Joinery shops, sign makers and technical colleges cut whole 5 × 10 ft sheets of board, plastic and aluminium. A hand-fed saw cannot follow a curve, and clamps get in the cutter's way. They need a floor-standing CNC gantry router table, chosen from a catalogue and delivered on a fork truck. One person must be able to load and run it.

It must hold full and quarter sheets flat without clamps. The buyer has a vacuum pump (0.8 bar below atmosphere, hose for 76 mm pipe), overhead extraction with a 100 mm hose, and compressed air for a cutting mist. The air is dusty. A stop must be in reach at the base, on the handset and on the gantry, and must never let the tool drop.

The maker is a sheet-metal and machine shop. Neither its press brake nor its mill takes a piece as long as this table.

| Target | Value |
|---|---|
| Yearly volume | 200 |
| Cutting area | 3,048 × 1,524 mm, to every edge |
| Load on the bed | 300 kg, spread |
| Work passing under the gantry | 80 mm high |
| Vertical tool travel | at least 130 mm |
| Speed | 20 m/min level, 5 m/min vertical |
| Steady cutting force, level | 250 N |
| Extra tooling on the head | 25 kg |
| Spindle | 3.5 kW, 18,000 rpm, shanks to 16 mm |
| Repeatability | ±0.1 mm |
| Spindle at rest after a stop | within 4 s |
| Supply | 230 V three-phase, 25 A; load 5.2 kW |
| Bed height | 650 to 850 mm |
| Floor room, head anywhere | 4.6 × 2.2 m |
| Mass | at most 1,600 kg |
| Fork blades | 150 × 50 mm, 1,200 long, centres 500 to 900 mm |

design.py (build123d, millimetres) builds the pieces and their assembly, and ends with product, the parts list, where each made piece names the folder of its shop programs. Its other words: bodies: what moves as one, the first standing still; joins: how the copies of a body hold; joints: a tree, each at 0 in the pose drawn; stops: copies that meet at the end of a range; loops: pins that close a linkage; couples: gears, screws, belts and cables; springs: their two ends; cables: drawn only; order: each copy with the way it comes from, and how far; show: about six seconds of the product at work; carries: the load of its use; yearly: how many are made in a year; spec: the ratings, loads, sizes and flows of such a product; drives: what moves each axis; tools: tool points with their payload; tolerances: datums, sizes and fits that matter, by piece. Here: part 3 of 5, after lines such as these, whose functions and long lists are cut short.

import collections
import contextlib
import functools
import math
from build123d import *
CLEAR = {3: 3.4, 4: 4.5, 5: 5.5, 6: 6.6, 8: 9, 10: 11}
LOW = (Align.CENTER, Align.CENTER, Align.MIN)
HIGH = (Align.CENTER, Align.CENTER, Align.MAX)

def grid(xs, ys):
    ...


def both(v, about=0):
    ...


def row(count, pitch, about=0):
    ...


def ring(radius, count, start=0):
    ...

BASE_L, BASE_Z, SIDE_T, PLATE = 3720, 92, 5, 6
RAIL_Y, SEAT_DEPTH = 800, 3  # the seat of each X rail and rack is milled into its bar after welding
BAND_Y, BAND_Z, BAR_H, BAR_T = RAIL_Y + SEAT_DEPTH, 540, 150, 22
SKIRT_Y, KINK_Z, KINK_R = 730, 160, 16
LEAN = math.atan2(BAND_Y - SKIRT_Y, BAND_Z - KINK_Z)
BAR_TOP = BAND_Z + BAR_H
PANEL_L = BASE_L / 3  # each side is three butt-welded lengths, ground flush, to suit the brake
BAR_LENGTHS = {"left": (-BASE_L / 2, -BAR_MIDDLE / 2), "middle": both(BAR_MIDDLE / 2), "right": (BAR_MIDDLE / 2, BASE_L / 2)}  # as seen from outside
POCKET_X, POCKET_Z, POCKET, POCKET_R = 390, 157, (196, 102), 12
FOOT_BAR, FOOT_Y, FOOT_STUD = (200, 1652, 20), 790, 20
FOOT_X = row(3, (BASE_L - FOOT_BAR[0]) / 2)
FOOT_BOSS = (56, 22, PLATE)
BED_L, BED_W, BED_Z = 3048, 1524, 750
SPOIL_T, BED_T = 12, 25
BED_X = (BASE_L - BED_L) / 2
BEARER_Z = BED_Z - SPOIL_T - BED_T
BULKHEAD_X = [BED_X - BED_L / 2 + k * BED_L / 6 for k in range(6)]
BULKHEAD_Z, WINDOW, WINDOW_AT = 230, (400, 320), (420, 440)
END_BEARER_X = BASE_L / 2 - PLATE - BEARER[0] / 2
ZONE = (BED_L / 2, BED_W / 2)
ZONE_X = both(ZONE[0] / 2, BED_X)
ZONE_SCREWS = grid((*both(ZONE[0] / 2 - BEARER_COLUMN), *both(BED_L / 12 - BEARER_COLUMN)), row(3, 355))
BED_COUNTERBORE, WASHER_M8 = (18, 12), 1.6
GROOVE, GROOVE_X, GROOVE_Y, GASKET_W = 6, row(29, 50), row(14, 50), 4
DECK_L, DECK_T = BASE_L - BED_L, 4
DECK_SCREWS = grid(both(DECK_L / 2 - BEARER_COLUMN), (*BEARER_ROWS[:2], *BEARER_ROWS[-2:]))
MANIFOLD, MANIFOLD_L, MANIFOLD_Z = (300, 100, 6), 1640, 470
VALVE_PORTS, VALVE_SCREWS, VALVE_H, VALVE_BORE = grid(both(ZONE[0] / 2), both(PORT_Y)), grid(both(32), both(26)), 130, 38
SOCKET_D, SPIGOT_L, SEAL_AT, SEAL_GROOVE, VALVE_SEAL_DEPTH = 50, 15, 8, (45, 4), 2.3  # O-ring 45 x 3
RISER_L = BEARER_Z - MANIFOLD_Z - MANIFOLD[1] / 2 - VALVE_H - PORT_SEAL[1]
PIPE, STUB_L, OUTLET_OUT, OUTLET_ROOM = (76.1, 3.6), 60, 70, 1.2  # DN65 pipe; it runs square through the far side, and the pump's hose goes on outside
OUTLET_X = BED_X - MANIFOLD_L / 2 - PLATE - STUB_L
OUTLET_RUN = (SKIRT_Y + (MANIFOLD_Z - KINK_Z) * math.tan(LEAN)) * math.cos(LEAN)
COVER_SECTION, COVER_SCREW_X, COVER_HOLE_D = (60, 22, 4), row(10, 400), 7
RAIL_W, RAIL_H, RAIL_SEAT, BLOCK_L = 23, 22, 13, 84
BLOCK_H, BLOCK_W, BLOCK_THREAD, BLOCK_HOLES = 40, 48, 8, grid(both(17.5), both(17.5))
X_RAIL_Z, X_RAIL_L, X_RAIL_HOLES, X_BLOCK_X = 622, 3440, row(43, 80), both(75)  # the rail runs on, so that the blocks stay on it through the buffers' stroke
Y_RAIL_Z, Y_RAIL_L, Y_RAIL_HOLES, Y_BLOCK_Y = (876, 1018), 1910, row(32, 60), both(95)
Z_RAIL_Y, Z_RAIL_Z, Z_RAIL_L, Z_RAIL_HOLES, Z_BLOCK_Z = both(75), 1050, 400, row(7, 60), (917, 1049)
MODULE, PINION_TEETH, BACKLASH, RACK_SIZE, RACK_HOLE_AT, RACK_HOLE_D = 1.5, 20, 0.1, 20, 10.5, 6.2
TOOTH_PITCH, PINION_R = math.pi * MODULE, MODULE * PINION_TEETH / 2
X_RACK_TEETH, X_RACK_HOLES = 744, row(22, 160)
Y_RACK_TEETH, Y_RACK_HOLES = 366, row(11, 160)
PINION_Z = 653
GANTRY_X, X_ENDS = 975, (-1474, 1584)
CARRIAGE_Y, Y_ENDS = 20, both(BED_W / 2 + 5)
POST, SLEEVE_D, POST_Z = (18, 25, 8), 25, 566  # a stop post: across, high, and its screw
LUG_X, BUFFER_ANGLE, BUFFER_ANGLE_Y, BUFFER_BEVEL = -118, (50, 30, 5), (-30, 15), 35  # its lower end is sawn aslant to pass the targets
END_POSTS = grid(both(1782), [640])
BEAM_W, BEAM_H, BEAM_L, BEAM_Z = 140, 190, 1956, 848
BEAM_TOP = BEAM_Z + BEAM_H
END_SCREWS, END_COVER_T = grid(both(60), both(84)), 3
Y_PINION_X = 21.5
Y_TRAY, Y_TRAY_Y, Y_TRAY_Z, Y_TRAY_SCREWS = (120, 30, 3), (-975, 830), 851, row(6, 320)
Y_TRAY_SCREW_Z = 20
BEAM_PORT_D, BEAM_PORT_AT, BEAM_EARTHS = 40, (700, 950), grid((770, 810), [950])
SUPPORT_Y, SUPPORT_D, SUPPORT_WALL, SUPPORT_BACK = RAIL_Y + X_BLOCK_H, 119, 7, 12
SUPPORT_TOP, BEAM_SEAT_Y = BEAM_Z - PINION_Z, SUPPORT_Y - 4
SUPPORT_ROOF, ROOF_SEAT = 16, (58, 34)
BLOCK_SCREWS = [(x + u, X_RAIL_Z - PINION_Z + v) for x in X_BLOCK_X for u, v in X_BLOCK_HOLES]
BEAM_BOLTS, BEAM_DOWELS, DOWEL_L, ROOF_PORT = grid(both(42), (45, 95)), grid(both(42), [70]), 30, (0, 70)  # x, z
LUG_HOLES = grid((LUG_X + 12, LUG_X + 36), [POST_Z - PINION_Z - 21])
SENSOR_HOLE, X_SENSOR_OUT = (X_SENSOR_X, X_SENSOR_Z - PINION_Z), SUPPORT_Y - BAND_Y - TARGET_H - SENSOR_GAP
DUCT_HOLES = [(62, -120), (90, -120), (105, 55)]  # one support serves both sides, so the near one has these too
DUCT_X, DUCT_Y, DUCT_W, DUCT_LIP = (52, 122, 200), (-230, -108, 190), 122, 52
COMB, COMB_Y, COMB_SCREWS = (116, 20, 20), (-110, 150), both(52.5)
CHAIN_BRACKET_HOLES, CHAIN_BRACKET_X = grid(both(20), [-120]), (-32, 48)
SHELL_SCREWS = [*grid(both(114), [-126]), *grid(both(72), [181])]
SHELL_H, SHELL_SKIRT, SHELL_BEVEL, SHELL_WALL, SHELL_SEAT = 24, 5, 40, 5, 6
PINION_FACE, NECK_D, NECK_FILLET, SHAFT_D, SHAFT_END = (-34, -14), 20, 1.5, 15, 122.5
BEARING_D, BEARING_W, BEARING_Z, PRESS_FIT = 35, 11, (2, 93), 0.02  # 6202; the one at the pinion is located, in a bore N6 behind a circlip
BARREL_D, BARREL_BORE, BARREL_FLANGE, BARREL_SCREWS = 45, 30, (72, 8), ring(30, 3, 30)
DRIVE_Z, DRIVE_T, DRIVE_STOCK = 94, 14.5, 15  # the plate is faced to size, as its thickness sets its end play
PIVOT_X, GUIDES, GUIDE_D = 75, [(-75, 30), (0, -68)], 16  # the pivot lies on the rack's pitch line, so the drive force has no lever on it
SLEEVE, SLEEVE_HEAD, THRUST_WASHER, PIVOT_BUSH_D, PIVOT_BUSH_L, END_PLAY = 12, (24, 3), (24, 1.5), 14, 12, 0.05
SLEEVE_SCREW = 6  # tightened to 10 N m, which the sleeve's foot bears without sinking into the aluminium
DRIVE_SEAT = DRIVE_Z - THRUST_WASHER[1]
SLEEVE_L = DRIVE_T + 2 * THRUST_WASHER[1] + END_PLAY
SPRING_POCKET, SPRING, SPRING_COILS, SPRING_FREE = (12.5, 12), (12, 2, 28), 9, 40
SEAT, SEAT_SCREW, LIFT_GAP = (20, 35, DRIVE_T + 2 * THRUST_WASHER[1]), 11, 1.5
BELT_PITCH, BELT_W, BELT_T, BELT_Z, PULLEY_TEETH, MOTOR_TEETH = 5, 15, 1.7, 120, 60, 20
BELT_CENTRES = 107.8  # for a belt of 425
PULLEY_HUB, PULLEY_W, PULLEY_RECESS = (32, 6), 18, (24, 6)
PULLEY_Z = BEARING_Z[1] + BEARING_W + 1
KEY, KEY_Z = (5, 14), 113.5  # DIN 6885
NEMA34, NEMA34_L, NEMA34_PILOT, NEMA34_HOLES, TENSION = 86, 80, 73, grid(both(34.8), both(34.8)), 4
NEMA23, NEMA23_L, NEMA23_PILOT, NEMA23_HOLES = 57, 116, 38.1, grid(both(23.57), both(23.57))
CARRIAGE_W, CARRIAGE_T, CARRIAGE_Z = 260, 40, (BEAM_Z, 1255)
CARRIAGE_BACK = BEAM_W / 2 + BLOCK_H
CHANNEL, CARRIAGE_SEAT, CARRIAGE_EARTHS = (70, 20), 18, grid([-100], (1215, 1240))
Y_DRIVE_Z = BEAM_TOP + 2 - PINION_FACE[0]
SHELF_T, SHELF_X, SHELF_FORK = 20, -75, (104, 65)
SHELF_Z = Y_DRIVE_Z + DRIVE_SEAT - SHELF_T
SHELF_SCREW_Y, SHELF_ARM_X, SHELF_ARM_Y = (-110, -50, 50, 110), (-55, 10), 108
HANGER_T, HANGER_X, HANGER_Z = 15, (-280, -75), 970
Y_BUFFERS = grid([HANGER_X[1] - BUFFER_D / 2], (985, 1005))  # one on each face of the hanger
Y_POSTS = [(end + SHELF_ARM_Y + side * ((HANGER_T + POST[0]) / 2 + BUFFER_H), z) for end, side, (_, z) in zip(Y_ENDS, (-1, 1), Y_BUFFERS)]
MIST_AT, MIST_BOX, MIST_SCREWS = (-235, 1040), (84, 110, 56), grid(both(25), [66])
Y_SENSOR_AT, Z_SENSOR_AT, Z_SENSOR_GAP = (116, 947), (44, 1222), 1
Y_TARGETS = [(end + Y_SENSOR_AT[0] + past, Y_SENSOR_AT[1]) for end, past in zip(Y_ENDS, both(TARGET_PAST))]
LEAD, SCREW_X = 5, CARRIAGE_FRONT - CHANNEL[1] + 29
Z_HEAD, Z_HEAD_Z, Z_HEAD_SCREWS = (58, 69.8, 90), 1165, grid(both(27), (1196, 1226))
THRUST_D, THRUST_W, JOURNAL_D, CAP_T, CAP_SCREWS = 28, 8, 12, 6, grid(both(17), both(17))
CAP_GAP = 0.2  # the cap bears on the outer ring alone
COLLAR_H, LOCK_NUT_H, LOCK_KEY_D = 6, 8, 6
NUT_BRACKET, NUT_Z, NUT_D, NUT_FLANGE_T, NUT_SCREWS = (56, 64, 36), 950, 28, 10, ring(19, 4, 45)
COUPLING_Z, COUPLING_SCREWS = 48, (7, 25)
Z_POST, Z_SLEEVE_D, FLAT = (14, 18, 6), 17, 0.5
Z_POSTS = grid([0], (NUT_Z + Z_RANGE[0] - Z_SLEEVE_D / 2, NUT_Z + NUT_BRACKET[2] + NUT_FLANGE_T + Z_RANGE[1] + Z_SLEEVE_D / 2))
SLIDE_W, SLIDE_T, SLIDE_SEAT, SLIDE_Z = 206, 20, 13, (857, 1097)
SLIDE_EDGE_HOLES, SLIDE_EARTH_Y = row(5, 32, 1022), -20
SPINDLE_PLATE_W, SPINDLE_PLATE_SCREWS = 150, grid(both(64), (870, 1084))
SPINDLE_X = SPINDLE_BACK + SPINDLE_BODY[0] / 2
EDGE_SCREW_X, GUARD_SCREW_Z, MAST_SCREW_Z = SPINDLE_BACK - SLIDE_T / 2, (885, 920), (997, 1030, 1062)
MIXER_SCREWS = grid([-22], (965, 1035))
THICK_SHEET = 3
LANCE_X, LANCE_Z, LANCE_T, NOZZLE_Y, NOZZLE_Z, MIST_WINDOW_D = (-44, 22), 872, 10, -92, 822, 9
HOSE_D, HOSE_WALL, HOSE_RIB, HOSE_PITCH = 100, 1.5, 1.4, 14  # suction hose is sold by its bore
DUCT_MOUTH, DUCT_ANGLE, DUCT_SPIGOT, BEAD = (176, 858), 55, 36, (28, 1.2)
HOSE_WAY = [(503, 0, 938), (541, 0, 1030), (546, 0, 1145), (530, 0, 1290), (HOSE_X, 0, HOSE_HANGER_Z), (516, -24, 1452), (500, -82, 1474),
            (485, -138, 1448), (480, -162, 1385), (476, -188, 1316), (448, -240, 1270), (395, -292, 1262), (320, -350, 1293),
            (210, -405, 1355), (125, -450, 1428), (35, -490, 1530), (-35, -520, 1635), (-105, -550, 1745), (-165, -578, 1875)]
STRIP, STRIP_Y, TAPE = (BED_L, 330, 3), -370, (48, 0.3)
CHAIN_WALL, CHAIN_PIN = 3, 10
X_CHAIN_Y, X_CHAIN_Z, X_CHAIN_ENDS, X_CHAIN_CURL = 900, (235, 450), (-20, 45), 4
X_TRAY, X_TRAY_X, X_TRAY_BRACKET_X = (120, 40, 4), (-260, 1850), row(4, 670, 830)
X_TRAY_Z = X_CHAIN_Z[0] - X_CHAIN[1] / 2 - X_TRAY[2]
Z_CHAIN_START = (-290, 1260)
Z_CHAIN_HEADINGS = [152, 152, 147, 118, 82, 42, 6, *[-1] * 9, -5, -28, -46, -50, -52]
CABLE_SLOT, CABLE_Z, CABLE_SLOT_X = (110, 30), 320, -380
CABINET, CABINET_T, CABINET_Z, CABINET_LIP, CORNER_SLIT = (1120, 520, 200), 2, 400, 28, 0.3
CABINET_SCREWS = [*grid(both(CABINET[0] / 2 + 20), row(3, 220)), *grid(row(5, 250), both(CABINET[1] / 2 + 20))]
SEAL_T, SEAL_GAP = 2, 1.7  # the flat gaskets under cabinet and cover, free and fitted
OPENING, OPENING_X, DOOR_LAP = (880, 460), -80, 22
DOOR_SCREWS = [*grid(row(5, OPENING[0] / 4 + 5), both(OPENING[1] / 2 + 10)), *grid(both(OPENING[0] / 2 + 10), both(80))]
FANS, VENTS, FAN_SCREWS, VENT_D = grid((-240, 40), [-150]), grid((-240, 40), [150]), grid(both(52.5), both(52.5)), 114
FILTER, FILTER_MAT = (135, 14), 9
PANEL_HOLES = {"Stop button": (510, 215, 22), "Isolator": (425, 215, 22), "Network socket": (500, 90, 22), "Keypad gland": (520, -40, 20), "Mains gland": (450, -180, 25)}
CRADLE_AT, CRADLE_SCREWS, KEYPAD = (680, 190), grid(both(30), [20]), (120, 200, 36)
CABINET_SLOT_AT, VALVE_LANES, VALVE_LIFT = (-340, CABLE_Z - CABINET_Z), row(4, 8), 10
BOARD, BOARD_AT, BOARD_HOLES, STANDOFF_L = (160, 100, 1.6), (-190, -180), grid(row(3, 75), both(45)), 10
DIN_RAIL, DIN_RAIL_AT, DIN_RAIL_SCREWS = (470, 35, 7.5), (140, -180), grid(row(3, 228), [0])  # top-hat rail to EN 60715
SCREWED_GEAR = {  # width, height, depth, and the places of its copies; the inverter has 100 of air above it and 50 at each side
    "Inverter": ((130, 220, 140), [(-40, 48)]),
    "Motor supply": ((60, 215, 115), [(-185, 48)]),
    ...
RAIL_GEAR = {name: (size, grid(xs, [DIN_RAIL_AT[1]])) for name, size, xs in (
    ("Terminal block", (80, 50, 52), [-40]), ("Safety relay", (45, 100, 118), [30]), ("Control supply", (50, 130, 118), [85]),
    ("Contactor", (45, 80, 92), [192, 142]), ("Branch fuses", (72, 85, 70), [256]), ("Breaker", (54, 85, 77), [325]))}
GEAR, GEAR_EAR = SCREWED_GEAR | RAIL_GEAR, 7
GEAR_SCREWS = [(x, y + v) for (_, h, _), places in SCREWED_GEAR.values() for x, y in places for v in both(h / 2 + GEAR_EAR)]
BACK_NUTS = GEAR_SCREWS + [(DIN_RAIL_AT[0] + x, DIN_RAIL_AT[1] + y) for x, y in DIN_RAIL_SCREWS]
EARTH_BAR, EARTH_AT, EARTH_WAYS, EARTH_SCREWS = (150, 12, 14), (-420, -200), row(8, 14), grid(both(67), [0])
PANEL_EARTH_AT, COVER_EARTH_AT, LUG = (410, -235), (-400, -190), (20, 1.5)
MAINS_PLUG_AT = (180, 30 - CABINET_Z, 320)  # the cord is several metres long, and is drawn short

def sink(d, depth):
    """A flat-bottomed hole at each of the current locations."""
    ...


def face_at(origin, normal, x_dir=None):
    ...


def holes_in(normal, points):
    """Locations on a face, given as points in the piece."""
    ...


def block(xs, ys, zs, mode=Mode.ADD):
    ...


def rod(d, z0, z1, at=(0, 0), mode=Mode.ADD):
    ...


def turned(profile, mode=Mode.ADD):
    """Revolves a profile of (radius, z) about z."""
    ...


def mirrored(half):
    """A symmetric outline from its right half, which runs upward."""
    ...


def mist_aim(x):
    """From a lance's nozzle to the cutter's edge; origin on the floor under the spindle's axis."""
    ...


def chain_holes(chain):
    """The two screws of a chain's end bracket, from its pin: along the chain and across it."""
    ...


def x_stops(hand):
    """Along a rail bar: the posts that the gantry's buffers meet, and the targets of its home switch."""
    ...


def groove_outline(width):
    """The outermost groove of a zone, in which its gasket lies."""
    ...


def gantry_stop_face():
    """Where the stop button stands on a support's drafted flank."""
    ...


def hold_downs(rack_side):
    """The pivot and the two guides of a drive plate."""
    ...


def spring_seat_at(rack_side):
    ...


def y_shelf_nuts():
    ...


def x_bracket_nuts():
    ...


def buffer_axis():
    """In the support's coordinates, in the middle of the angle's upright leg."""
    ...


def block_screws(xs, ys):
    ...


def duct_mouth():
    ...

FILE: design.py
def make_dust_hose():
    """Ribbed all along."""
    mouth, core = duct_mouth().offset(4), HOSE_D / 2 + HOSE_WALL
    start = mouth.origin + Vector(SPINDLE_X, 0, 0)
    way = Spline(start, start + mouth.z_dir * 36, *HOSE_WAY, tangents=(mouth.z_dir, (-0.4, -0.2, 1)), tangent_scalars=(1, 1))
    count = 2 * round(way.length / HOSE_PITCH)
    planes, across = [], mouth.x_dir
    for k in range(count + 1):
        at, along = way @ (k / count), way % (k / count)
        if k < 6:
            at, along = start + mouth.z_dir * (k * way.length / count), mouth.z_dir
        across = (across - along * across.dot(along)).normalized()
        planes.append(Plane(at, x_dir=across, z_dir=along))
    cuff = [(planes[0].offset(z - 4), rise) for z, rise in ((4, 0), (BEAD[0], 0), (BEAD[0] + 2, BEAD[1]), (DUCT_SPIGOT, 0))]
    outer, inner = ([Edge.make_circle(r + rise, plane) for plane, rise in cuff] for r in (core, HOSE_D / 2))
    outer += [Edge.make_circle(core + HOSE_RIB * (k % 2), plane) for k, plane in enumerate(planes) if k > 4]
    inner += [Edge.make_circle(HOSE_D / 2, plane) for plane in planes[6::2]]
    loop = [*outer, *reversed(inner)]
    return Solid(Shell([Face.make_surface_from_curves(a, b) for a, b in zip(loop, loop[1:] + loop[:1])])).fix()


def make_hose_clamp():
    r = HOSE_D / 2 + HOSE_WALL
    with BuildPart() as clamp:
        rod(2 * r + 2, 0, 12)
        block((-r - 11, -r), both(12), (0, 12))
        Hole(r - 0.3)
    return clamp.part


def mist_lance(x):
    """A segmented hose on a block, bent to aim through a window of the hood; origin at its screw, z outward."""
    drop, out, aim = NOZZLE_Z - LANCE_Z, -NOZZLE_Y - SPINDLE_PLATE_W / 2 - THICK_SHEET, mist_aim(x).z_dir
    beads = [p for k in range(5) for p in ((4, 18 + 11 * k), (7, 22 + 11 * k), (6, 27 + 11 * k))]
    with BuildPart() as lance:
        block(both(8), both(12), (0, LANCE_T))
        block(both(8), (7, 18), (0, 20))
        block(both(5), (-12, -7), (0, 18))
        with BuildSketch(Plane.XY.offset(12)) as hose:
            Polygon((0, 18), *beads, (0, beads[-1][1]), align=None)
        revolve(hose.sketch, Axis((0, 0, 12), (0, 1, 0)))
        with Locations(Plane.XZ):
            rod(5, 10, -drop, (0, out))
        block(both(3.5), both(3.5, drop), both(3.5, out))
        with Locations(Plane((0, drop, out), z_dir=(aim.X, aim.Z, -aim.Y))):
            Cone(2.5, 1.5, 8, align=LOW)
        with Locations((0, 0, LANCE_T)):
            sink(CLEAR[4], LANCE_T)
    return lance.part


def make_mist_mixer():
    """Origin between its screws; z away from the spindle."""
    half = (MIXER_SCREWS[1][1] - MIXER_SCREWS[0][1]) / 2
    with BuildPart() as mixer:
        block((-8, 14), both(half + 8), (0, 4))
        with Locations(Plane.XZ):
            rod(34, -half - 17, half + 8, (-23, 21))
        block((-26, -8), both(half), (0, 8))
        with Locations(*[(0, y, 4) for y in both(half)]):
            sink(CLEAR[4], 4)
    return mixer.part


def make_mist_unit():
    """The valve box; origin in the middle of its back."""
    w, h, d = MIST_BOX
    with BuildPart() as unit:
        block(both(w / 2), (0, MIST_SCREWS[0][1] + 9), (0, 3))
        Box(w, h, d, align=LOW)
        with Locations((0, 0, 3)), Locations(*MIST_SCREWS):
            sink(CLEAR[5], 3)
    return unit.part


def make_mist_reservoir():
    """Hangs under the valve box."""
    with BuildPart() as bottle:
        turned([(0, -85), (27, -85), (31, -80), (31, -22), (22, -12), (22, 0), (0, 0)])
    return bottle.part


def make_cable_clip():
    with BuildPart() as clip:
        block(both(7), (-7, 30), (0, 11))
        block(both(7), (10, 30), (0, 20))
        Hole(2.5)
        with holes_in((1, 0, 0), [(7, 20, 11)]):
            sink(12, 14)
    return clip.part


def chain_link(chain, inner):
    """From its first pin along +x. Inner links carry the pins."""
    pitch, height, width = chain
    half = width / 2 - inner * (CHAIN_WALL + 0.2)
    with BuildPart() as link:
        with BuildSketch(Plane.XZ.offset(half), Plane.XZ.offset(CHAIN_WALL - half)):
            with Locations((pitch / 2, 0)):
                SlotCenterToCenter(pitch, height - 0.4)
        extrude(amount=-CHAIN_WALL)
        with Locations(*[(pitch / 2, 0, z) for z in both((height - CHAIN_WALL) / 2 - 0.2)]):
            Box(0.26 * pitch, 2 * half - 1, CHAIN_WALL)
        for s in (1, -1):
            with holes_in((0, s, 0), [(x, s * width / 2, 0) for x in (0, pitch)]):
                Cylinder(CHAIN_PIN / 2 + 0.1 * (not inner), CHAIN_WALL + 0.5, align=HIGH, mode=Mode.ADD if inner else Mode.SUBTRACT)
    return link.part


def chain_end(chain):
    """The bracket at either end of a chain; its floor is toward -z."""
    pitch, height, width = chain
    with BuildPart() as end:
        with BuildSketch(Plane.XZ.offset(width / 2), Plane.XZ.offset(CHAIN_WALL - width / 2)):
            Circle(height / 2 - 0.2)
            Rectangle(0.9 * pitch, height - 0.4, align=(Align.MIN, Align.CENTER))
            Circle(CHAIN_PIN / 2 + 0.1, mode=Mode.SUBTRACT)
        extrude(amount=-CHAIN_WALL)
        block((0.48 * pitch, 0.9 * pitch), both(width / 2), (-height / 2, CHAIN_WALL - height / 2))
        with Locations(*chain_holes(chain)):
            Hole(CLEAR[4] / 2)
    return end.part


def make_zone_valve():
    with BuildPart() as valve:
        block(both(42), both(36), (0, 10))
        rod(60, 10, VALVE_H)
        block((20, 92), both(17), (50, 112))
        Hole(VALVE_BORE / 2)
        turned([(SEAL_GROOVE[0] / 2 + u, v) for u, v in ((0, 0), (SEAL_GROOVE[1], 0), (SEAL_GROOVE[1], VALVE_SEAL_DEPTH), (0, VALVE_SEAL_DEPTH))], Mode.SUBTRACT)
        with Locations((0, 0, VALVE_H)):
            sink(SOCKET_D, SPIGOT_L + 1)
            Cone(SOCKET_D / 2, SOCKET_D / 2 + 1, 2.5, align=HIGH, mode=Mode.SUBTRACT)
        with Locations((0, 0, 10)), Locations(*VALVE_SCREWS):
            sink(CLEAR[6], 10)
    return valve.part


def make_gasket():
    """Soft cord, which the spoilboard squeezes by a millimetre."""
    with BuildPart() as gasket:
        with BuildSketch():
            add(groove_outline(GASKET_W))
            Rectangle(2 * GROOVE_X[-1] - GASKET_W, 2 * GROOVE_Y[-1] - GASKET_W, mode=Mode.SUBTRACT)
        extrude(amount=GROOVE + 1)
    return gasket.part


def sheet_on_bed(length, width, thickness):
    with BuildPart() as sheet:
        Box(length, width, thickness, align=LOW)
    return sheet.part


def make_tape():
    """Holds an edge of the strip down."""
    (width, t), rise = TAPE, STRIP[2]
    with BuildPart() as tape:
        with BuildSketch(Plane.YZ):
            Polygon((-width / 2, rise), (0, rise), (3, 0), (width / 2, 0), (width / 2, t), (3.2, t), (0.2, rise + t), (-width / 2, rise + t), align=None)
        extrude(amount=STRIP[0] / 2, both=True)
    return tape.part


def grommet(w, h, corner, wall):
    """Lines a hole in a wall that lies between z = -wall and 0."""
    with BuildPart() as piece:
        for more, z0, z1, mode in ((0, -wall, 0, Mode.ADD), (2, 0, 2, Mode.ADD), (2, -wall - 2, -wall, Mode.ADD), (-2, -wall - 2, 2, Mode.SUBTRACT)):
            with BuildSketch(Plane.XY.offset(z0)):
                Circle(w / 2 + more) if w == h else RectangleRounded(w + 2 * more, h + 2 * more, corner + more)
            extrude(amount=z1 - z0, mode=mode)
    return piece.part


def make_cable_entry():
    """A split rubber insert that closes round each line."""
    lines = [(-lane, 0, LINES[name]) for name, lane in lanes(LINES).items() if name != "air"] + [(-lane, VALVE_LIFT, LINES["mist valve"]) for lane in VALVE_LANES]
    with BuildPart() as entry:
        add(grommet(*CABLE_SLOT, 8, CABINET_T))
        with BuildSketch(Plane.XY.offset(2)):
            RectangleRounded(*CABLE_SLOT, 8)
        extrude(amount=-CABINET_T - 4)
        for x, y, d in lines:
            rod(d, -CABINET_T - 2, 2, (x, y), Mode.SUBTRACT)
    return entry.part


def make_cable_comb():
    """A split block that grips each line; origin in the middle of its foot, with the lines along y."""
    with BuildPart() as comb:
        Box(*COMB, align=LOW)
        for name, lane in lanes(LINES).items():
            with holes_in((0, 1, 0), [(lane, COMB[1] / 2, COMB[2] / 2)]):
                sink(LINES[name], COMB[1])
        with Locations(*grid(COMB_SCREWS, [0])):
            Hole(2.5)
    return comb.part


def make_earth_bar():
    """One way for each conductor; its clamping screws are left off"""
    length, width, height = EARTH_BAR
    with BuildPart() as bar:
        Box(length, width, 3, align=LOW)
        Box(length - 32, width, height, align=LOW)
        with Locations(*[(x, 0, height) for x in EARTH_WAYS]):
            sink(5, 9)
        with Locations(*EARTH_SCREWS):
            Hole(CLEAR[5] / 2)
    return bar.part


def make_filter_grille():
    """Holds a mat against the cabinet's cover."""
    size, depth = FILTER
    with BuildPart() as grille:
        with BuildSketch():
            RectangleRounded(size, size, 6)
            with Locations(*FAN_SCREWS):
                Circle(CLEAR[4] / 2, mode=Mode.SUBTRACT)
        extrude(amount=depth)
        rod(VENT_D + 10, 0, FILTER_MAT, mode=Mode.SUBTRACT)
        with BuildSketch(Plane.XY.offset(depth)):
            with GridLocations(1, 9, 1, 11):
                Rectangle(VENT_D, 6)
            Circle(VENT_D / 2, mode=Mode.INTERSECT)
        extrude(amount=-depth, mode=Mode.SUBTRACT)
    return grille.part


def make_filter_mat():
    with BuildPart() as mat:
        rod(VENT_D + 10, 0, FILTER_MAT)
    return mat.part


def make_din_rail():
    length, width, height = DIN_RAIL
    with BuildPart() as piece:
        with BuildSketch(Plane.YZ):
            Polygon(*mirrored([(13.5, 0), (13.5, height - 1), (width / 2, height - 1), (width / 2, height), (12.5, height), (12.5, 1)]), align=None)
        extrude(amount=length / 2, both=True)
        with Locations((0, 0, 1)), Locations(*DIN_RAIL_SCREWS):
            sink(CLEAR[4], 1)
    return piece.part


def switchgear(name):
    """A unit with cooling slots and a terminal strip at each end. It has two ears for the back wall, or two spring hooks for the top-hat rail."""
    w, h, d = GEAR[name][0]
    edge, lip = DIN_RAIL[1] / 2 + 0.05, DIN_RAIL[2] - 1.05
    with BuildPart() as unit:
        block(both(w / 2), both(h / 2), (DIN_RAIL[2] if name in RAIL_GEAR else 0, d))
        with Locations(*[(0, y, d) for y in both(h / 2)]):
            Box(w - 6, 20, 24, mode=Mode.SUBTRACT)
        with Locations(*[(0, y, d) for y in row(h // 25, 9)]):
            Box(w - 14, 4, 4, mode=Mode.SUBTRACT)
        for s in (1, -1):
            if name in RAIL_GEAR:
                block(both(10), (s * (edge - 1), s * (edge + 2.5)), (0, 20), Mode.SUBTRACT)
                with BuildSketch(Plane.YZ):
                    Polygon(*[(s * (edge + u), z) for u, z in ((1.2, 21), (0, 21), (0, lip), (-0.65, lip), (0, lip - 2), (1.2, lip - 2))][::s], align=None)
                extrude(amount=9, both=True)
            else:
                block(both(w / 2), (0, s * (h / 2 + 2 * GEAR_EAR)), (0, 2))
                rod(CLEAR[4], 0, 2, (0, s * (h / 2 + GEAR_EAR)), Mode.SUBTRACT)
    return unit.part


def make_fan():
    with BuildPart() as fan:
        with BuildSketch():
            RectangleRounded(120, 120, 6)
            Circle(57, mode=Mode.SUBTRACT)
            Circle(22)
            with PolarLocations(39, 7):
                Rectangle(40, 14, rotation=15)
            with Locations(*FAN_SCREWS):
                Circle(CLEAR[4] / 2, mode=Mode.SUBTRACT)
        extrude(amount=-25)
    return fan.part


def panel_head(name, profile):
    """What shows of a switch or gland, on its threaded neck."""
    r, bore = PANEL_HOLES[name][2] / 2, profile[-1][0]
    with BuildPart() as head:
        turned([(bore, -16), (r, -16), (r, 0), *profile])
    return head.part


def make_stop_button():
    return panel_head("Stop button", [(15, 0), (15, 12), (11, 12), (11, 18), (20, 20), (20, 27), (12, 32), (0, 33)])


def make_network_socket():
    """RJ45 at both ends."""
    with BuildPart() as socket:
        add(panel_head("Network socket", [(15, 0), (15, 6), (13, 8), (0, 8)]))
        for zs in ((-2, 8), (-16, -6)):
            block(both(6), both(4), zs, Mode.SUBTRACT)
            block(both(3), (4, 6), zs, Mode.SUBTRACT)
    return socket.part


def make_isolator_handle():
    with BuildPart() as handle:
        add(panel_head("Isolator", [(32, 0), (32, 8), (24, 12), (0, 12)]))
        block(both(7), both(28), (10, 32))
    return handle.part


def gland(name, bore):
    r = PANEL_HOLES[name][2] / 2
    return panel_head(name, [(r + 4, 0), (r + 4, 6), (r + 1, 6), (r + 1, 10), (r + 4, 10), (r + 4, 22), (r, 28), (bore / 2, 28)])


def make_mains_plug():
    """IEC 60309; origin where its cable enters."""
    with BuildPart() as plug:
        turned([(0, 0), (14, 0), (17, 22), (24, 24), (30, 85), (30, 100), (28.5, 100), (28.5, 145), (25.5, 145), (25.5, 102), (0, 102)])
        for at in ring(15, 4):
            rod(6, 102, 142, at)
    return plug.part


def switch_body(w, h, depth):
    """Screws on to its head from behind the panel."""
    with BuildPart() as body:
        Box(w, h, depth, align=HIGH)
        sink(22, 12)
    return body.part


def make_keypad():
    w, h, d = KEYPAD
    with BuildPart() as keypad:
        with BuildSketch():
            RectangleRounded(w, h, 8)
        extrude(amount=d)
        chamfer(keypad.edges().group_by(Axis.Z)[-1], 2)
        block(both(42), (30, 58), (d - 1.5, d), Mode.SUBTRACT)
        with Locations((0, -20, d)), GridLocations(20, 18, 5, 5):
            Box(15, 13, 1.5, align=LOW)
        rod(28, d, d + 14, (0, 80))
    return keypad.part


# Where the copies go, written in the order of assembly

AT, BODIES = collections.defaultdict(list), collections.defaultdict(list, frame=[])
JOINS, JOINTS, STOPS, COUPLES, LOOPS, SPRINGS, ORDER = [], [], collections.defaultdict(list), [], [], [], []
OPEN_STEPS = [ORDER]
X, Y, Z = Vector(1, 0, 0), Vector(0, 1, 0), Vector(0, 0, 1)

# Upright frames, named for the way that their z looks
HALF_TURN, FLIP = Rot(0, 0, 180), Rot(180, 0, 0)
NEAR, RIGHT = Plane.XZ.location, Plane.YZ.location
FAR, LEFT = HALF_TURN * NEAR, HALF_TURN * RIGHT
SIDES = {"near": Pos(), "far": HALF_TURN}
GANTRY = Pos(GANTRY_X, 0, 0)
CARRIAGE = GANTRY * Pos(0, CARRIAGE_Y, 0)
SUPPORTS = {side: GANTRY * turn * Pos(0, -SUPPORT_Y, PINION_Z) * NEAR for side, turn in SIDES.items()}
Y_DRIVE = CARRIAGE * Pos(Y_PINION_X, 0, Y_DRIVE_Z) * Rot(0, 0, 90)
PANEL = Pos(PLATE - BASE_L / 2, 0, CABINET_Z) * LEFT
CABINET_BACK = PANEL * Pos(0, 0, -CABINET[2])
Z_CHAIN_FIXED = CARRIAGE * Pos(Z_CHAIN_START[0], 0, Z_CHAIN_START[1]) * Rot(0, 180 - Z_CHAIN_HEADINGS[0], 0)
EARTHS = {
    "base": PANEL * Pos(*PANEL_EARTH_AT, 0) * FLIP,
    "cover": PANEL * Pos(OPENING_X + COVER_EARTH_AT[0], COVER_EARTH_AT[1], PLATE + SEAL_GAP) * FLIP,
    **{f"beam {way}": GANTRY * Pos(-BEAM_W / 2, *at) * LEFT * Rot(0, 0, -90) for way, at in zip(("out", "in"), BEAM_EARTHS)},
    **{f"carriage {way}": CARRIAGE * Pos(CARRIAGE_BACK, *at) * RIGHT * FLIP for way, at in zip(("in", "out"), CARRIAGE_EARTHS)},
    "slide": CARRIAGE * Pos(EDGE_SCREW_X, SLIDE_EARTH_Y, SLIDE_Z[1]) * Rot(0, 0, 90),
}
OUTLET_WAY = Vector(0, math.cos(LEAN), -math.sin(LEAN))
OUTLET_MOUTH = Plane(Vector(OUTLET_X, 0, MANIFOLD_Z) + OUTLET_WAY * (round(OUTLET_RUN) + OUTLET_OUT), x_dir=-X, z_dir=-OUTLET_WAY).location


def point(frame, x=0, y=0, z=0):
    return [round(v, 3) for v in (frame * Pos(x, y, z)).position]


def toward(frame, way=Z):
    return [round(v, 5) for v in (frame * Pos(way)).position - frame.position]


def on(frame, points, z=0):
    return [frame * Pos(x, y, z) for x, y in points]


def place(body, name, places):
    """Notes copies of a piece on a body, and gives their names."""
    names = [f"{name}-{len(AT[name]) + k + 1}" for k in range(len(places))]
    AT[name] += places
    BODIES[body] += names
    return names


def step(names, way, travel=60):
    """way is where they come from, several straight moves outward, or a word for what has no straight way in.
    O-rings, grommets and circlips ("opened") are stretched or squeezed in, belts ("wound") are slipped over slack pulleys,
    and chains ("threaded") are snapped together link by link"""
    if isinstance(way, str):
        how = {"in_place": way}
    else:
        how = {"path": [list(move) for move in way]} if isinstance(way, tuple) else {"from": list(way), "travel": travel}
    OPEN_STEPS[-1].append({"put": names, **how})
    return names


def fit(body, name, places, way=None, travel=60):
    """Places copies and puts them in; unless a way is given, they come along their own z."""
    places = places if isinstance(places, list) else [places]
    return step(place(body, name, places), toward(places[0]) if way is None else way, travel)


def join(how, names, others):
    JOINS.extend([a, b, how] for a in names for b in others)


def pair(how, names, others):
    JOINS.extend([a, b, how] for a, b in zip(names, others))


@contextlib.contextmanager
def on_the_bench(name, way, travel=60):
    """What is fitted inside this block is built aside, and goes in as one."""
    OPEN_STEPS.append([])
    yield
    ORDER.append({"group": name, "steps": OPEN_STEPS.pop()})
    step([f"@{name}"], way, travel)


def hinge(name, body, frame, **more):
    JOINTS.append({"name": name, "type": "hinge", "on": body, "moves": name, "at": point(frame), "axis": toward(frame), **more})


def clinch(body, d, sheet, places):
    join("press", fit(body, f"Clinch nut M{d}", places, travel=30), sheet)


def fit_posts(body, places, axis=""):
    """Steel stop posts with their screws and urethane sleeves. Gives the sleeves."""
    name, (_, height, screw), length = ("Z stop", Z_POST, 25) if axis == "Z" else ("Stop", POST, 30)
    posts = fit(body, f"{name} post", places)
    fit(body, f"Cap screw M{screw}x{length}", [at * Pos(0, 0, height - screw) for at in places])
    if axis == "Y":  # these stay bare, as they meet rubber buffers
        return posts
    sleeves = fit(body, f"{name} sleeve", places)
    pair("press", sleeves, posts)
    return sleeves


def fit_earth(body, where, screw, way=None):
    fit(body, "Earth lug", EARTHS[where], way)
    fit(body, screw, EARTHS[where] * Pos(0, 0, LUG[1]), way)

def weld_base():
    weld = lambda names, *others: join("weld", names, [name for group in others for name in group])
    bars = fit("frame", "Foot bar", [Pos(x, 0, BASE_Z - FOOT_BAR[2]) for x in FOOT_X])
    walls, pockets = {}, []
    for side, turn in SIDES.items():
        wall = turn * Pos(0, SIDE_T - SKIRT_Y, BASE_Z) * NEAR
        middle = fit("frame", f"Pocket panel {side}", wall)
        ends = fit("frame", "Side panel", on(wall, grid(both(PANEL_L), [0])))[::1 if side == "near" else -1]
        walls[side] = [ends[0], *middle, ends[1]]
        pockets += middle
        weld(middle, ends)
        pair("weld", walls[side], bars)
    weld(fit("frame", "Fork tube", [Pos(x, 0, POCKET_Z) * Rot(0, 0, 90) for x in both(POCKET_X)], Z, 600), pockets)
    length_at = lambda x: int((x + BASE_L / 2) // PANEL_L)
    bulkheads = fit("frame", "Bulkhead", [Pos(x - PLATE / 2, 0, 0) * RIGHT for x in BULKHEAD_X], Z, 400)
    rail_bars = {}
    for (side, turn), hand in zip(SIDES.items(), (1, -1)):
        pair("weld", bulkheads, [walls[side][length_at(x)] for x in BULKHEAD_X])
        rail_bars[side] = []
        for length, (x0, x1) in BAR_LENGTHS.items():
            bar = fit("frame", "Rail bar middle" if length == "middle" else f"Rail bar {side} {length}", turn * Pos(0, -RAIL_Y, X_RAIL_Z) * NEAR)
            weld(bar, rail_bars[side][-1:], [name for name, x in zip(bulkheads, BULKHEAD_X) if x0 < hand * x < x1],
                 [wall for wall, x in zip(walls[side], row(3, PANEL_L)) if x0 - PANEL_L / 2 < hand * x < x1 + PANEL_L / 2])
            rail_bars[side] += bar
    with on_the_bench("manifold", X, 2000):
        middle = Pos(BED_X, 0, MANIFOLD_Z)
        manifold = fit("frame", "Manifold", middle)
        weld(fit("frame", "Manifold cap", middle * Pos(MANIFOLD_L / 2, 0, 0) * RIGHT), manifold)
        cap = fit("frame", "Outlet cap", middle * Pos(-MANIFOLD_L / 2, 0, 0) * LEFT)
        stub = fit("frame", "Outlet stub", middle * Plane((-MANIFOLD_L / 2 - PLATE, 0, 0), x_dir=-OUTLET_WAY, z_dir=-X).location)
        weld(cap, manifold, stub)
    weld(manifold, [name for name, x in zip(bulkheads, BULKHEAD_X) if abs(x - BED_X) < MANIFOLD_L / 2])
    weld(fit("frame", "Outlet pipe", OUTLET_MOUTH, OUTLET_WAY, 900), stub, pockets[1:])
    ends = fit("frame", "Control panel", PANEL * Pos(0, -CABINET_Z, 0)) + fit("frame", "End panel", Pos(BASE_L / 2 - PLATE, 0, 0) * RIGHT)
    for end, k in zip(ends, (0, 2)):
        weld([end], [rail_bars["near"][k], rail_bars["far"][2 - k], bars[k], walls["near"][k], walls["far"][k]])
    pair("weld", fit("frame", "Bed bearer", [Pos(x, 0, BEARER_Z) for x in (*BULKHEAD_X, *both(END_BEARER_X))]), bulkheads + ends)
    feet = grid(FOOT_X, both(FOOT_Y))
    pair("weld", fit("frame", "Foot boss", on(Pos(), feet, BASE_Z)), [bar for bar in bars for _ in range(2)])
    brackets = fit("frame", "Tray bracket", [Pos(x, 0, 0) * RIGHT for x in X_TRAY_BRACKET_X], Y)
    pair("weld", brackets, [walls["far"][length_at(x)] for x in X_TRAY_BRACKET_X])
    weld(fit("frame", "X chain tray", Pos(0, X_CHAIN_Y, X_TRAY_Z)), brackets)
    fit("frame", "Levelling foot", on(Pos(), feet), -Z, 100)
    for side in (-1, 1):
        fit("frame", "Jam nut", on(Pos(), grid(FOOT_X, [side * FOOT_Y]), BASE_Z + FOOT_BOSS[2]), (Z * 62, Y * side * 250))


def fit_cabinet():
    back, outside = CABINET_BACK, PANEL * Pos(0, 0, PLATE)
    from_inside = (X * 200, Z * 600)
    for name, head, behind in (("Stop button", "Stop button", "Stop contact block"), ("Isolator", "Isolator handle", "Isolator"),
                               *((name, name, f"{name} nut") for name in ("Network socket", "Keypad gland", "Mains gland"))):
        at = Pos(*PANEL_HOLES[name][:2], 0)
        fit("frame", head, outside * at)
        fit("frame", behind, PANEL * at * (FLIP if "nut" in behind else Pos()), from_inside)
    fit("frame", "Cap screw M5x16", on(outside, [PANEL_EARTH_AT]))
    fit_earth("frame", "base", "Flange nut", from_inside)
    fit("frame", "Cabinet gasket", PANEL * Pos(0, 0, -SEAL_T), from_inside)
    with on_the_bench("cabinet", from_inside):
        cabinet, earth_bar = fit("frame", "Cabinet", back), back * Pos(*EARTH_AT, 0)
        for d, frame, points in ((4, back, BACK_NUTS), (5, earth_bar, EARTH_SCREWS)):
            clinch("frame", d, cabinet, [at * FLIP for at in on(frame, points, -CABINET_T)])
        board, din_rail = back * Pos(*BOARD_AT, STANDOFF_L - CABINET_T), back * Pos(*DIN_RAIL_AT, 0)
        join("press", fit("frame", "Standoff", on(board, BOARD_HOLES, -STANDOFF_L), X), cabinet)
        fit("frame", "I-O board", board)
        fit("frame", "Button screw M3x6", on(board, BOARD_HOLES, BOARD[2]))
        fit("frame", "Earth bar", earth_bar)
        fit("frame", "Button screw M5x10, thread lock", on(earth_bar, EARTH_SCREWS, 3))
        carrier = fit("frame", "DIN rail", din_rail)
        fit("frame", "Button screw M4x8", on(din_rail, DIN_RAIL_SCREWS, 1))
        for name, (_, places) in SCREWED_GEAR.items():
            fit("frame", name, on(back, places), travel=220)
        fit("frame", "Button screw M4x8", on(back, GEAR_SCREWS, 2))
        for name, (_, places) in RAIL_GEAR.items():
            join("snap", fit("frame", name, on(back, places), travel=220), carrier)
        fit("frame", "Cable entry", on(back, [CABINET_SLOT_AT]), "opened")
    fit("frame", "Button screw M6x10, thread lock", [at * FLIP for at in on(PANEL, CABINET_SCREWS, -CABINET_T - SEAL_GAP)], (X * 260, Z * 700))
    fit("frame", "Cover gasket", outside * Pos(OPENING_X, 0, 0))
    cover = outside * Pos(OPENING_X, 0, SEAL_GAP)
    with on_the_bench("cabinet cover", -X, 60):
        fit("frame", "Cabinet cover", cover)
        fit("frame", "Fan", on(cover, FANS), X)
        for name in ("Filter mat", "Filter grille"):
            fit("frame", name, on(cover, FANS + VENTS, CABINET_T))
        for places, screw, under in ((FANS, "Cap screw M4x50", 25), (VENTS, "Cap screw M4x25", 0)):
            corners = [at for middle in on(cover, places) for at in on(middle, FAN_SCREWS)]
            fit("frame", screw, [at * Pos(0, 0, CABINET_T + FILTER[1]) for at in corners])
            fit("frame", "Lock nut M4", [at * Pos(0, 0, -under) * FLIP for at in corners])
        fit("frame", "Button screw M5x10, thread lock", on(cover, [COVER_EARTH_AT], CABINET_T))
        fit_earth("frame", "cover", "Flange nut")
    fit("frame", "Button screw M5x10, thread lock", on(cover, DOOR_SCREWS, CABINET_T))
    cradle = outside * Pos(*CRADLE_AT, 0)
    holder = fit("frame", "Keypad cradle", cradle)
    fit("frame", "Button screw M5x10, thread lock", on(cradle, CRADLE_SCREWS, CABINET_T))
    join("rests", fit("frame", "Keypad", cradle * Pos(0, 0, 5), Z, 150), holder)
    fit("frame", "Mains plug", back * Pos(MAINS_PLUG_AT) * Rot(0, -90, 0), Z)
    fit("frame", "Window grommet", [Pos(x + PLATE / 2, *WINDOW_AT) * RIGHT for x in BULKHEAD_X[:-1]], "opened")
    wall_y = SKIRT_Y + (CABLE_Z - KINK_Z) * math.tan(LEAN)
    fit("frame", "Side grommet", Pos(CABLE_SLOT_X, wall_y, CABLE_Z) * FAR * Rot(math.degrees(LEAN), 0, 0), "opened")


def fit_bed():
    valves = on(Pos(BED_X, 0, MANIFOLD_Z + MANIFOLD[1] / 2), VALVE_PORTS)
    fit("frame", "O-ring", [valve * Pos(0, 0, VALVE_SEAL_DEPTH / 2) for valve in valves], Z, 220)
    fit("frame", "Zone valve", valves, Z, 220)
    fit("frame", "Cap screw M6x16, thread sealant", [at for valve in valves for at in on(valve, VALVE_SCREWS, 10)])
    for k, valve in enumerate(valves):
        with on_the_bench(f"riser {k + 1}", Z, 100):
            riser = valve * Pos(0, 0, VALVE_H)
            fit("frame", "Riser", riser)
            fit("frame", "O-ring", riser * Pos(0, 0, -SEAL_AT), "opened")
            fit("frame", "Port seal", riser * Pos(0, 0, RISER_L))
    panels = []
    for x, y in grid(ZONE_X, both(ZONE[1] / 2)):
        top = Pos(x, y, BEARER_Z + BED_T) * (HALF_TURN if y > 0 else Pos())
        panels += fit("frame", "Bed panel", top)
        fit("frame", "Sealing washer", on(top, ZONE_SCREWS, -BED_COUNTERBORE[1]))
        fit("frame", "Cap screw M8x25", on(top, ZONE_SCREWS, WASHER_M8 - BED_COUNTERBORE[1]))
        fit("frame", "Gasket", top * Pos(0, 0, -GROOVE))
    board = fit("frame", "Spoilboard", Pos(BED_X, 0, BED_Z - SPOIL_T))
    join("rests", board, panels)  # in work the vacuum draws it down on the gaskets, as it is drawn
    strip = fit("frame", "Plastic strip", Pos(BED_X, STRIP_Y, BED_Z))  # its user lays the work last of all
    join("rests", strip, board)
    join("glue", fit("frame", "Tape", [Pos(BED_X, STRIP_Y, BED_Z) * turn * Pos(0, STRIP[1] / 2, 0) for turn in SIDES.values()]), strip + board)
    deck = Pos((DECK_L - BASE_L) / 2, 0, BEARER_Z)
    fit("frame", "Deck", deck)
    fit("frame", "Button screw M8x16, thread lock", on(deck, DECK_SCREWS, DECK_T))


def fit_rail(body, axis, frame, holes):
    fit(body, f"{axis} rail", frame)
    fit(body, "Cap screw M6x25", on(frame, grid(holes, [0]), RAIL_SEAT))


def fit_rack(body, axis, frame, holes):
    rack = fit(body, f"{axis} rack", frame)
    fit(body, "Cap screw M5x25", on(frame, grid(holes, [RACK_HOLE_AT]), RACK_SIZE - 6))
    return rack[0]


def fit_bearing(body, rotor, name, frame, way, pressed_in=()):
    """A bearing is drawn as its two rings, without balls or seals"""
    rings = step(place(body, f"{name} outer ring", [frame]) + place(rotor, f"{name} inner ring", [frame]), way, 130)
    join("press", rings[:1], pressed_in)


def fit_sensor(body, frame, nut_at):
    fit(body, "Home sensor", frame, travel=100)
    fit(body, "Thin nut M12x1", frame * Pos(0, 0, nut_at), travel=100)


def fit_drive(name, body, axis, frame, rack, rack_side, along):
    """A drive unit. Its rack lies toward rack_side * y, and has a gap a whole number of pitches from x = -along."""
    swing, pinion, rotor, out = f"{name} swing", f"{name} pinion", f"{name} rotor", Vector(toward(frame))
    shaft = frame * Rot(0, 0, rack_side * math.degrees(math.remainder(along, TOOTH_PITCH) / PINION_R))
    motor, posts = frame * Pos(0, BELT_CENTRES, DRIVE_Z), hold_downs(rack_side)
    pivot, heads = frame * Pos(*posts[0], DRIVE_Z), DRIVE_SEAT + SLEEVE_L
    fit(body, "Thrust washer", on(frame, posts, DRIVE_SEAT))
    with on_the_bench(f"{name} drive", out, 200):
        housing, bearings = fit(swing, "Bearing housing", frame), [frame * Pos(0, 0, z) for z in BEARING_Z]
        fit_bearing(swing, pinion, "Pinion bearing", bearings[0], -out, housing)
        fit(swing, "Circlip", bearings[0], "opened")
        gear = fit(pinion, "Pinion shaft", shaft, -out, 130)
        fit(pinion, "Bearing spacer", frame, travel=120)
        fit(swing, "Wave spring", bearings[1])
        fit_bearing(swing, pinion, "Pinion bearing", bearings[1], out)
        plate = fit(swing, "Drive plate", frame * Pos(0, 0, DRIVE_Z))
        join("press", fit(swing, "Pivot bush", pivot * Pos(0, 0, (DRIVE_T - PIVOT_BUSH_L) / 2)), plate)
        fit(swing, "Cap screw M5x20", [at * FLIP for at in on(frame, BARREL_SCREWS, DRIVE_Z - BARREL_FLANGE[1])], travel=30)
        fit(pinion, "Shim", frame * Pos(0, 0, PULLEY_Z - 1))
        fit(pinion, "Key", shaft * Pos(SHAFT_D / 2 - 3, 0, KEY_Z), (toward(shaft, X * 6), out * 40))
        wheel = fit(pinion, "Large pulley", shaft * Pos(0, 0, PULLEY_Z))
        washer = frame * Pos(0, 0, PULLEY_Z + PULLEY_HUB[1] + PULLEY_W - PULLEY_RECESS[1])
        fit(pinion, "Pulley washer", washer)
        fit(pinion, "Button screw M6x12, thread lock", washer * Pos(0, 0, 2))
        with on_the_bench(f"{name} motor", -out, 60):
            parts = step(place(swing, "Axis motor", [motor]) + place(rotor, "Axis motor rotor", [motor]), out)
            small = fit(rotor, "Motor pulley", frame * Pos(0, BELT_CENTRES, BELT_Z))
            fit(rotor, "Set screw", frame * Pos(12 - FLAT, BELT_CENTRES, BELT_Z - 15) * RIGHT)  # on the shaft's flat, with thread lock
        fit(swing, "Washer M5", on(motor, NEMA34_HOLES, DRIVE_T))
        fit(swing, "Cap screw M5x35", on(motor, NEMA34_HOLES, DRIVE_T + 1))
        fit(swing, "Flange nut", [at * FLIP for at in on(motor, NEMA34_HOLES, -12)], travel=100)
        belt = fit(swing, "Belt", frame * Pos(0, 0, BELT_Z), "wound")
    fit(body, "Thrust washer", on(frame, posts, heads - THRUST_WASHER[1]))
    fit(body, "Pivot sleeve", on(frame, posts, heads))
    fit(body, f"Cap screw M{SLEEVE_SCREW}x35, thread lock", on(frame, posts, heads + SLEEVE_HEAD[1]))
    seat = frame * Pos(*spring_seat_at(rack_side), DRIVE_SEAT) * Rot(0, 0, 90 - 90 * rack_side)
    coil = seat * Pos(0, SEAT_SCREW, SEAT[2] / 2) * Rot(-90, 0, 0)
    spring = fit(body, "Mesh spring", coil, (toward(coil, Z * -14), out * 60))
    lift_stop = fit(body, "Spring seat", seat, (toward(coil, Z * -16), out * 60))
    fit(body, "Cap screw M6x30", seat * Pos(0, 0, SEAT[2]))
    SPRINGS.append({"copy": spring[0], "from": [body, point(coil)], "to": [swing, point(coil, z=SPRING[2])]})
    tight, lifted = -BACKLASH / 2 / math.tan(math.radians(20)) / PIVOT_X, LIFT_GAP / (PIVOT_X - GUIDES[0][0] + SEAT[0] / 2)
    hinge(swing, body, pivot, range=[round(rack_side * math.degrees(a), 2) for a in (tight, lifted)][::rack_side])
    STOPS[swing] = [[gear[0], rack], plate + lift_stop][::rack_side]
    hinge(pinion, swing, frame)
    hinge(rotor, swing, motor)
    rolling = rack_side * Vector(toward(frame, X)).dot({"X": X, "Y": Y}[axis]) * math.degrees(1 / PINION_R)
    COUPLES.append({"follows": pinion, "drive": axis, "ratio": rolling, "between": [gear[0], rack]})
    COUPLES.append({"follows": rotor, "drive": pinion, "between": [small[0], wheel[0]], "belt": belt[0]})
    return {"joint": axis, "by": parts, "rated": 360, "peak": 810, "speed": 333}


def fit_buffers(support):
    """Two buffers back to back: the stud of one goes through the angle into the other."""
    (x, y, z), t = buffer_axis(), BUFFER_ANGLE[2]
    fit("gantry", "Buffer angle", support * face_at((x - t / 2, y, 0), (0, 0, -1), (0, 1, 0)).location)
    fit("gantry", "Cap screw M6x16", [at * FLIP for at in on(support, LUG_HOLES, -t)])
    return [fit("gantry", name, support * face_at((x + side * t / 2, y, z), (side, 0, 0)).location)[0] for name, side in (("Buffer", 1), ("Tapped buffer", -1))][::-1]


def fit_cable_way(support):
    """The X chain's bracket and the duct that follows it."""
    with on_the_bench("X chain bracket", -Z):
        clinch("gantry", 4, fit("gantry", "X chain bracket", support), [support * Pos(at) * FAR for at in x_bracket_nuts()])
    with on_the_bench("cable duct", toward(support, X), 200):
        fit("gantry", "Cable duct", support)
        combs = [support * face_at((DUCT_X[2] + THICK_SHEET, y, X_CHAIN_Y - SUPPORT_Y), (-1, 0, 0), (0, 0, 1)).location for y in COMB_Y]
        fit("gantry", "Cable comb", combs)
        fit("gantry", "Button screw M5x12, thread lock", [at * FLIP for comb in combs for at in on(comb, grid(COMB_SCREWS, [0]), -THICK_SHEET)])
    fit("gantry", "Button screw M6x12, thread lock", [at * FLIP for at in on(support, CHAIN_BRACKET_HOLES + DUCT_HOLES, -THICK_SHEET)])


def fit_gantry():
    racks = {}
    for (side, turn), hand in zip(SIDES.items(), (1, -1)):
        rail_frame, support = turn * Pos(0, -RAIL_Y, X_RAIL_Z) * NEAR, SUPPORTS[side]
        fit_rail("frame", "X", rail_frame, X_RAIL_HOLES)
        racks[side] = fit_rack("frame", "X", rail_frame * Pos(0, PINION_Z + PINION_R - X_RAIL_Z, 0), X_RACK_HOLES)
        cover = turn * HALF_TURN * Pos(0, BED_W / 2, BAR_TOP)
        fit("frame", "Rail cover", cover)
        fit("frame", "Button screw M5x12, thread lock", on(cover, grid(COVER_SCREW_X, [BAND_Y - BAR_T / 2 - BED_W / 2]), COVER_SECTION[2]))
        for x in X_BLOCK_X:
            fit("gantry", "X block", rail_frame * Pos(hand * (GANTRY_X + x), 0, 0) * (HALF_TURN if hand * x < 0 else Pos()), X, 900)
        seat, (stops, targets) = rail_frame * Pos(0, -X_RAIL_Z, 0), x_stops(hand)
        posts = fit_posts("frame", on(seat, stops, SEAT_DEPTH) + on(seat, END_POSTS))
        fit("frame", "Cap screw M6x10", on(seat, targets, SEAT_DEPTH))
        with on_the_bench(f"{side} support", toward(support), 60):
            fit("gantry", "Gantry support", support)
            buffers, flank = fit_buffers(support), support * gantry_stop_face().location
            fit_sensor("gantry", support * Pos(*SENSOR_HOLE, -X_SENSOR_OUT), SUPPORT_BACK + X_SENSOR_OUT)
            fit("gantry", "Stop button", flank)
            fit("gantry", "Stop contact block", flank * Pos(0, 0, -SUPPORT_WALL), (toward(flank, Z * -12), toward(support, Z * 120)))
            if side == "far":
                fit_cable_way(support)
        STOPS["X"] = STOPS["X"] or [list(stop) for stop in zip(buffers, posts)]
        fit("gantry", "Cap screw M8x20", on(support, BLOCK_SCREWS, SUPPORT_BACK - 2))
    roofs = [support * Pos(0, SUPPORT_TOP, 0) * NEAR for support in SUPPORTS.values()]
    beam = fit("gantry", "Beam", GANTRY * Pos(0, 0, BEAM_Z))
    for roof, support in zip(roofs, ("Gantry support-1", "Gantry support-2")):
        from_below = (Z * -45, toward(roof, Y * 150))
        fit("gantry", "Cap screw M10x30", on(roof, BEAM_BOLTS, SUPPORT_ROOF), from_below)
        join("press", fit("gantry", "Dowel", on(roof, BEAM_DOWELS, SUPPORT_ROOF - DOWEL_L), from_below), [support, *beam])
    drives = []
    for (side, support), hand in zip(SUPPORTS.items(), (1, -1)):
        drives.append(fit_drive(f"{side} X", "gantry", "X", support, racks[side], 1, hand * GANTRY_X))
        fit("gantry", "Support cover", support * Pos(0, 0, SUPPORT_D))
        fit("gantry", "Cap screw M5x16", on(support, SHELL_SCREWS, SUPPORT_D + SHELL_SEAT - 1))
        end = GANTRY * SIDES[side] * Pos(0, -BEAM_L / 2, BEAM_Z + BEAM_H / 2) * NEAR
        fit("gantry", "Beam end cover", end)
        fit("gantry", "Button screw M5x12, thread lock", on(end, END_SCREWS, END_COVER_T))
    front, rear = GANTRY * Pos(BEAM_W / 2, 0, 0) * RIGHT, GANTRY * Pos(-BEAM_W / 2, 0, 0) * LEFT
    for z in Y_RAIL_Z:
        fit_rail("gantry", "Y", front * Pos(0, z, 0), Y_RAIL_HOLES)
        for y in Y_BLOCK_Y:
            fit("carriage", "Slim block", front * Pos(CARRIAGE_Y + y, z, 0) * (HALF_TURN if y < 0 else Pos()), Y, 1150)
    fit("gantry", "Cap screw M6x10", on(front, Y_TARGETS))
    rack = fit_rack("gantry", "Y", GANTRY * Pos(Y_PINION_X + PINION_R, 0, BEAM_TOP) * Rot(0, 0, -90), Y_RACK_HOLES)
    shelf = GANTRY * Pos(-BEAM_W / 2, sum(Y_TRAY_Y) / 2, Y_TRAY_Z) * Rot(0, 0, 90)
    with on_the_bench("Y chain shelf", -X):
        clinch("gantry", 4, fit("gantry", "Y chain shelf", shelf), [at * FLIP for at in on(shelf, y_shelf_nuts())])
    fit("gantry", "Button screw M5x12, thread lock", [shelf * Pos(x, Y_TRAY[2], Y_TRAY_SCREW_Z + 4) * FAR for x in Y_TRAY_SCREWS])
    STOPS["Y"] = [[post] for post in fit_posts("gantry", on(rear, [(-y, z) for y, z in Y_POSTS]), "Y")]
    for where in ("beam in", "beam out"):
        fit_earth("gantry", where, "Button screw M5x12, thread lock")
    fit("gantry", "Beam grommet", on(rear, [(-BEAM_PORT_AT[0], BEAM_PORT_AT[1])]), "opened")
    return drives, rack


def from_both_sides(body, screw, half_width, points):
    """Screws into the flanks of the carriage or the slide; points are (x, z)."""
    for side, look in ((-1, NEAR), (1, FAR)):
        fit(body, screw, [CARRIAGE * Pos(x, side * half_width, z) * look for x, z in points])


def fit_carriage(rack):
    plate, shelf = CARRIAGE * Pos(CARRIAGE_BACK, 0, 0) * RIGHT, CARRIAGE * Pos(0, 0, SHELF_Z)
    fit("carriage", "Carriage plate", plate)
    fit("carriage", "Cap screw M6x25", on(plate, block_screws(Y_BLOCK_Y, Y_RAIL_Z), CARRIAGE_SEAT))
    for where in ("carriage in", "carriage out"):
        fit_earth("carriage", where, "Button screw M5x12, thread lock")
    with on_the_bench("drive shelf", -X, 200):
        fit("carriage", "Drive shelf", shelf)
        hanger = CARRIAGE * Pos(0, SHELF_ARM_Y + HANGER_T / 2, 0) * NEAR
        fit("carriage", "Rear hanger", hanger, -Z)
        fit("carriage", "Cap screw M8x35", on(shelf, grid(SHELF_ARM_X, [SHELF_ARM_Y]), SHELF_T))
        for stop, face in zip(STOPS["Y"], (hanger * Pos(*Y_BUFFERS[0], HANGER_T), hanger * Pos(*Y_BUFFERS[1], 0) * FLIP)):
            stop += fit("carriage", "Buffer", face)
        fit("carriage", "Y chain bracket", shelf * Pos(0, 0, -PLATE), -Z)
        fit("carriage", "Cap screw M6x20", [at * FLIP for at in on(shelf, grid(SHELF_ARM_X, [-SHELF_ARM_Y]), -PLATE)])
        mist = hanger * Pos(*MIST_AT, HANGER_T)
        step(place("carriage", "Mist unit", [mist]) + place("carriage", "Mist reservoir", [mist * Pos(-10, -MIST_BOX[1] / 2, 32) * Rot(-90, 0, 0)]), -Y)
        fit("carriage", "Button screw M5x12, thread lock", on(mist, MIST_SCREWS, 3))
    fit("carriage", "Cap screw M6x30", on(plate, grid(SHELF_SCREW_Y, [SHELF_Z + SHELF_T / 2]), CARRIAGE_SEAT))
    drive = fit_drive("Y", "carriage", "Y", Y_DRIVE, rack, -1, CARRIAGE_Y)
    fit_sensor("carriage", plate * Pos(*Y_SENSOR_AT, 8 - BLOCK_H), CARRIAGE_T + BLOCK_H - 8)
    fit_sensor("carriage", plate * Pos(*Z_SENSOR_AT, CARRIAGE_T + BLOCK_H - Z_SENSOR_GAP) * FLIP, CARRIAGE_T + BLOCK_H - Z_SENSOR_GAP)
    floor = CARRIAGE_T - CHANNEL[1]
    STOPS["Z"] = [list(stop) for stop in zip(fit_posts("carriage", on(plate, Z_POSTS, floor), "Z"), ("Nut bracket-1", "Ball nut-1"))]
    for y in Z_RAIL_Y:
        rail_frame = plate * Pos(y, Z_RAIL_Z, CARRIAGE_T) * Rot(0, 0, 90)
        fit_rail("carriage", "Z", rail_frame, Z_RAIL_HOLES)
        for z, turn in zip(Z_BLOCK_Z, (HALF_TURN, Pos())):  # the grease nipples face the plate's ends
            fit("slide", "Slim block", rail_frame * Pos(z - Z_RAIL_Z, 0, 0) * turn, Z, 420)
    screw = CARRIAGE * Pos(SCREW_X, 0, 0)
    head, flange_at = screw * Pos(0, 0, Z_HEAD_Z), screw * Pos(0, 0, NUT_Z + NUT_BRACKET[2])
    shoulder = head * Pos(0, 0, -CAP_GAP)
    with on_the_bench("Z drive", X, 100):
        unit = step(place("Z screw", "Ball screw", [shoulder]) + place("slide", "Ball nut", [flange_at]), Z)
        fit("slide", "Nut bracket", screw * Pos(0, 0, NUT_Z), -Z)
        fit("slide", "Cap screw M5x20", on(flange_at, NUT_SCREWS, NUT_FLANGE_T))
        with on_the_bench("Z head", Z, 80):
            fit("carriage", "Z drive head", head)
            for z in (THRUST_W, 0):
                fit_bearing("carriage", "Z screw", "Thrust bearing", shoulder * Pos(0, 0, z), -Z)
            fit("carriage", "Bearing cap", shoulder * Pos(0, 0, -CAP_T), -Z)
            fit("carriage", "Cap screw M4x12", [at * FLIP for at in on(shoulder, CAP_SCREWS, -CAP_T)])
        fit("Z screw", "Collar", shoulder * Pos(0, 0, 2 * THRUST_W), travel=100)
        fit("Z screw", "Bearing lock nut", shoulder * Pos(0, 0, 2 * THRUST_W + COLLAR_H), travel=100)
        fit("Z screw", "Coupling", head * Pos(0, 0, COUPLING_Z), travel=100)
        top = head * Pos(0, 0, Z_HEAD[2])
        motor = step(place("carriage", "Z motor", [top * FLIP]) + place("Z screw", "Z motor rotor", [top * FLIP]), Z)
        fit("carriage", "Cap screw M4x16", on(top, NEMA23_HOLES, 6), travel=130)
        fit("Z screw", "Set screw", [head * Pos(r - FLAT + 5, 0, COUPLING_Z + z) * RIGHT for r, z in zip((5, 4), COUPLING_SCREWS)])  # on flats, with thread lock
    fit("carriage", "Cap screw M6x60", on(plate, Z_HEAD_SCREWS, floor + Z_HEAD[0] - 10), travel=80)
    hinge("Z screw", "carriage", head)
    COUPLES.append({"follows": "Z screw", "drive": "Z", "ratio": -360 / LEAD, "between": unit, "unit": True})
    return [drive, {"joint": "Z", "by": motor, "rated": 1100, "peak": 1700, "speed": 83, "brake": True}]
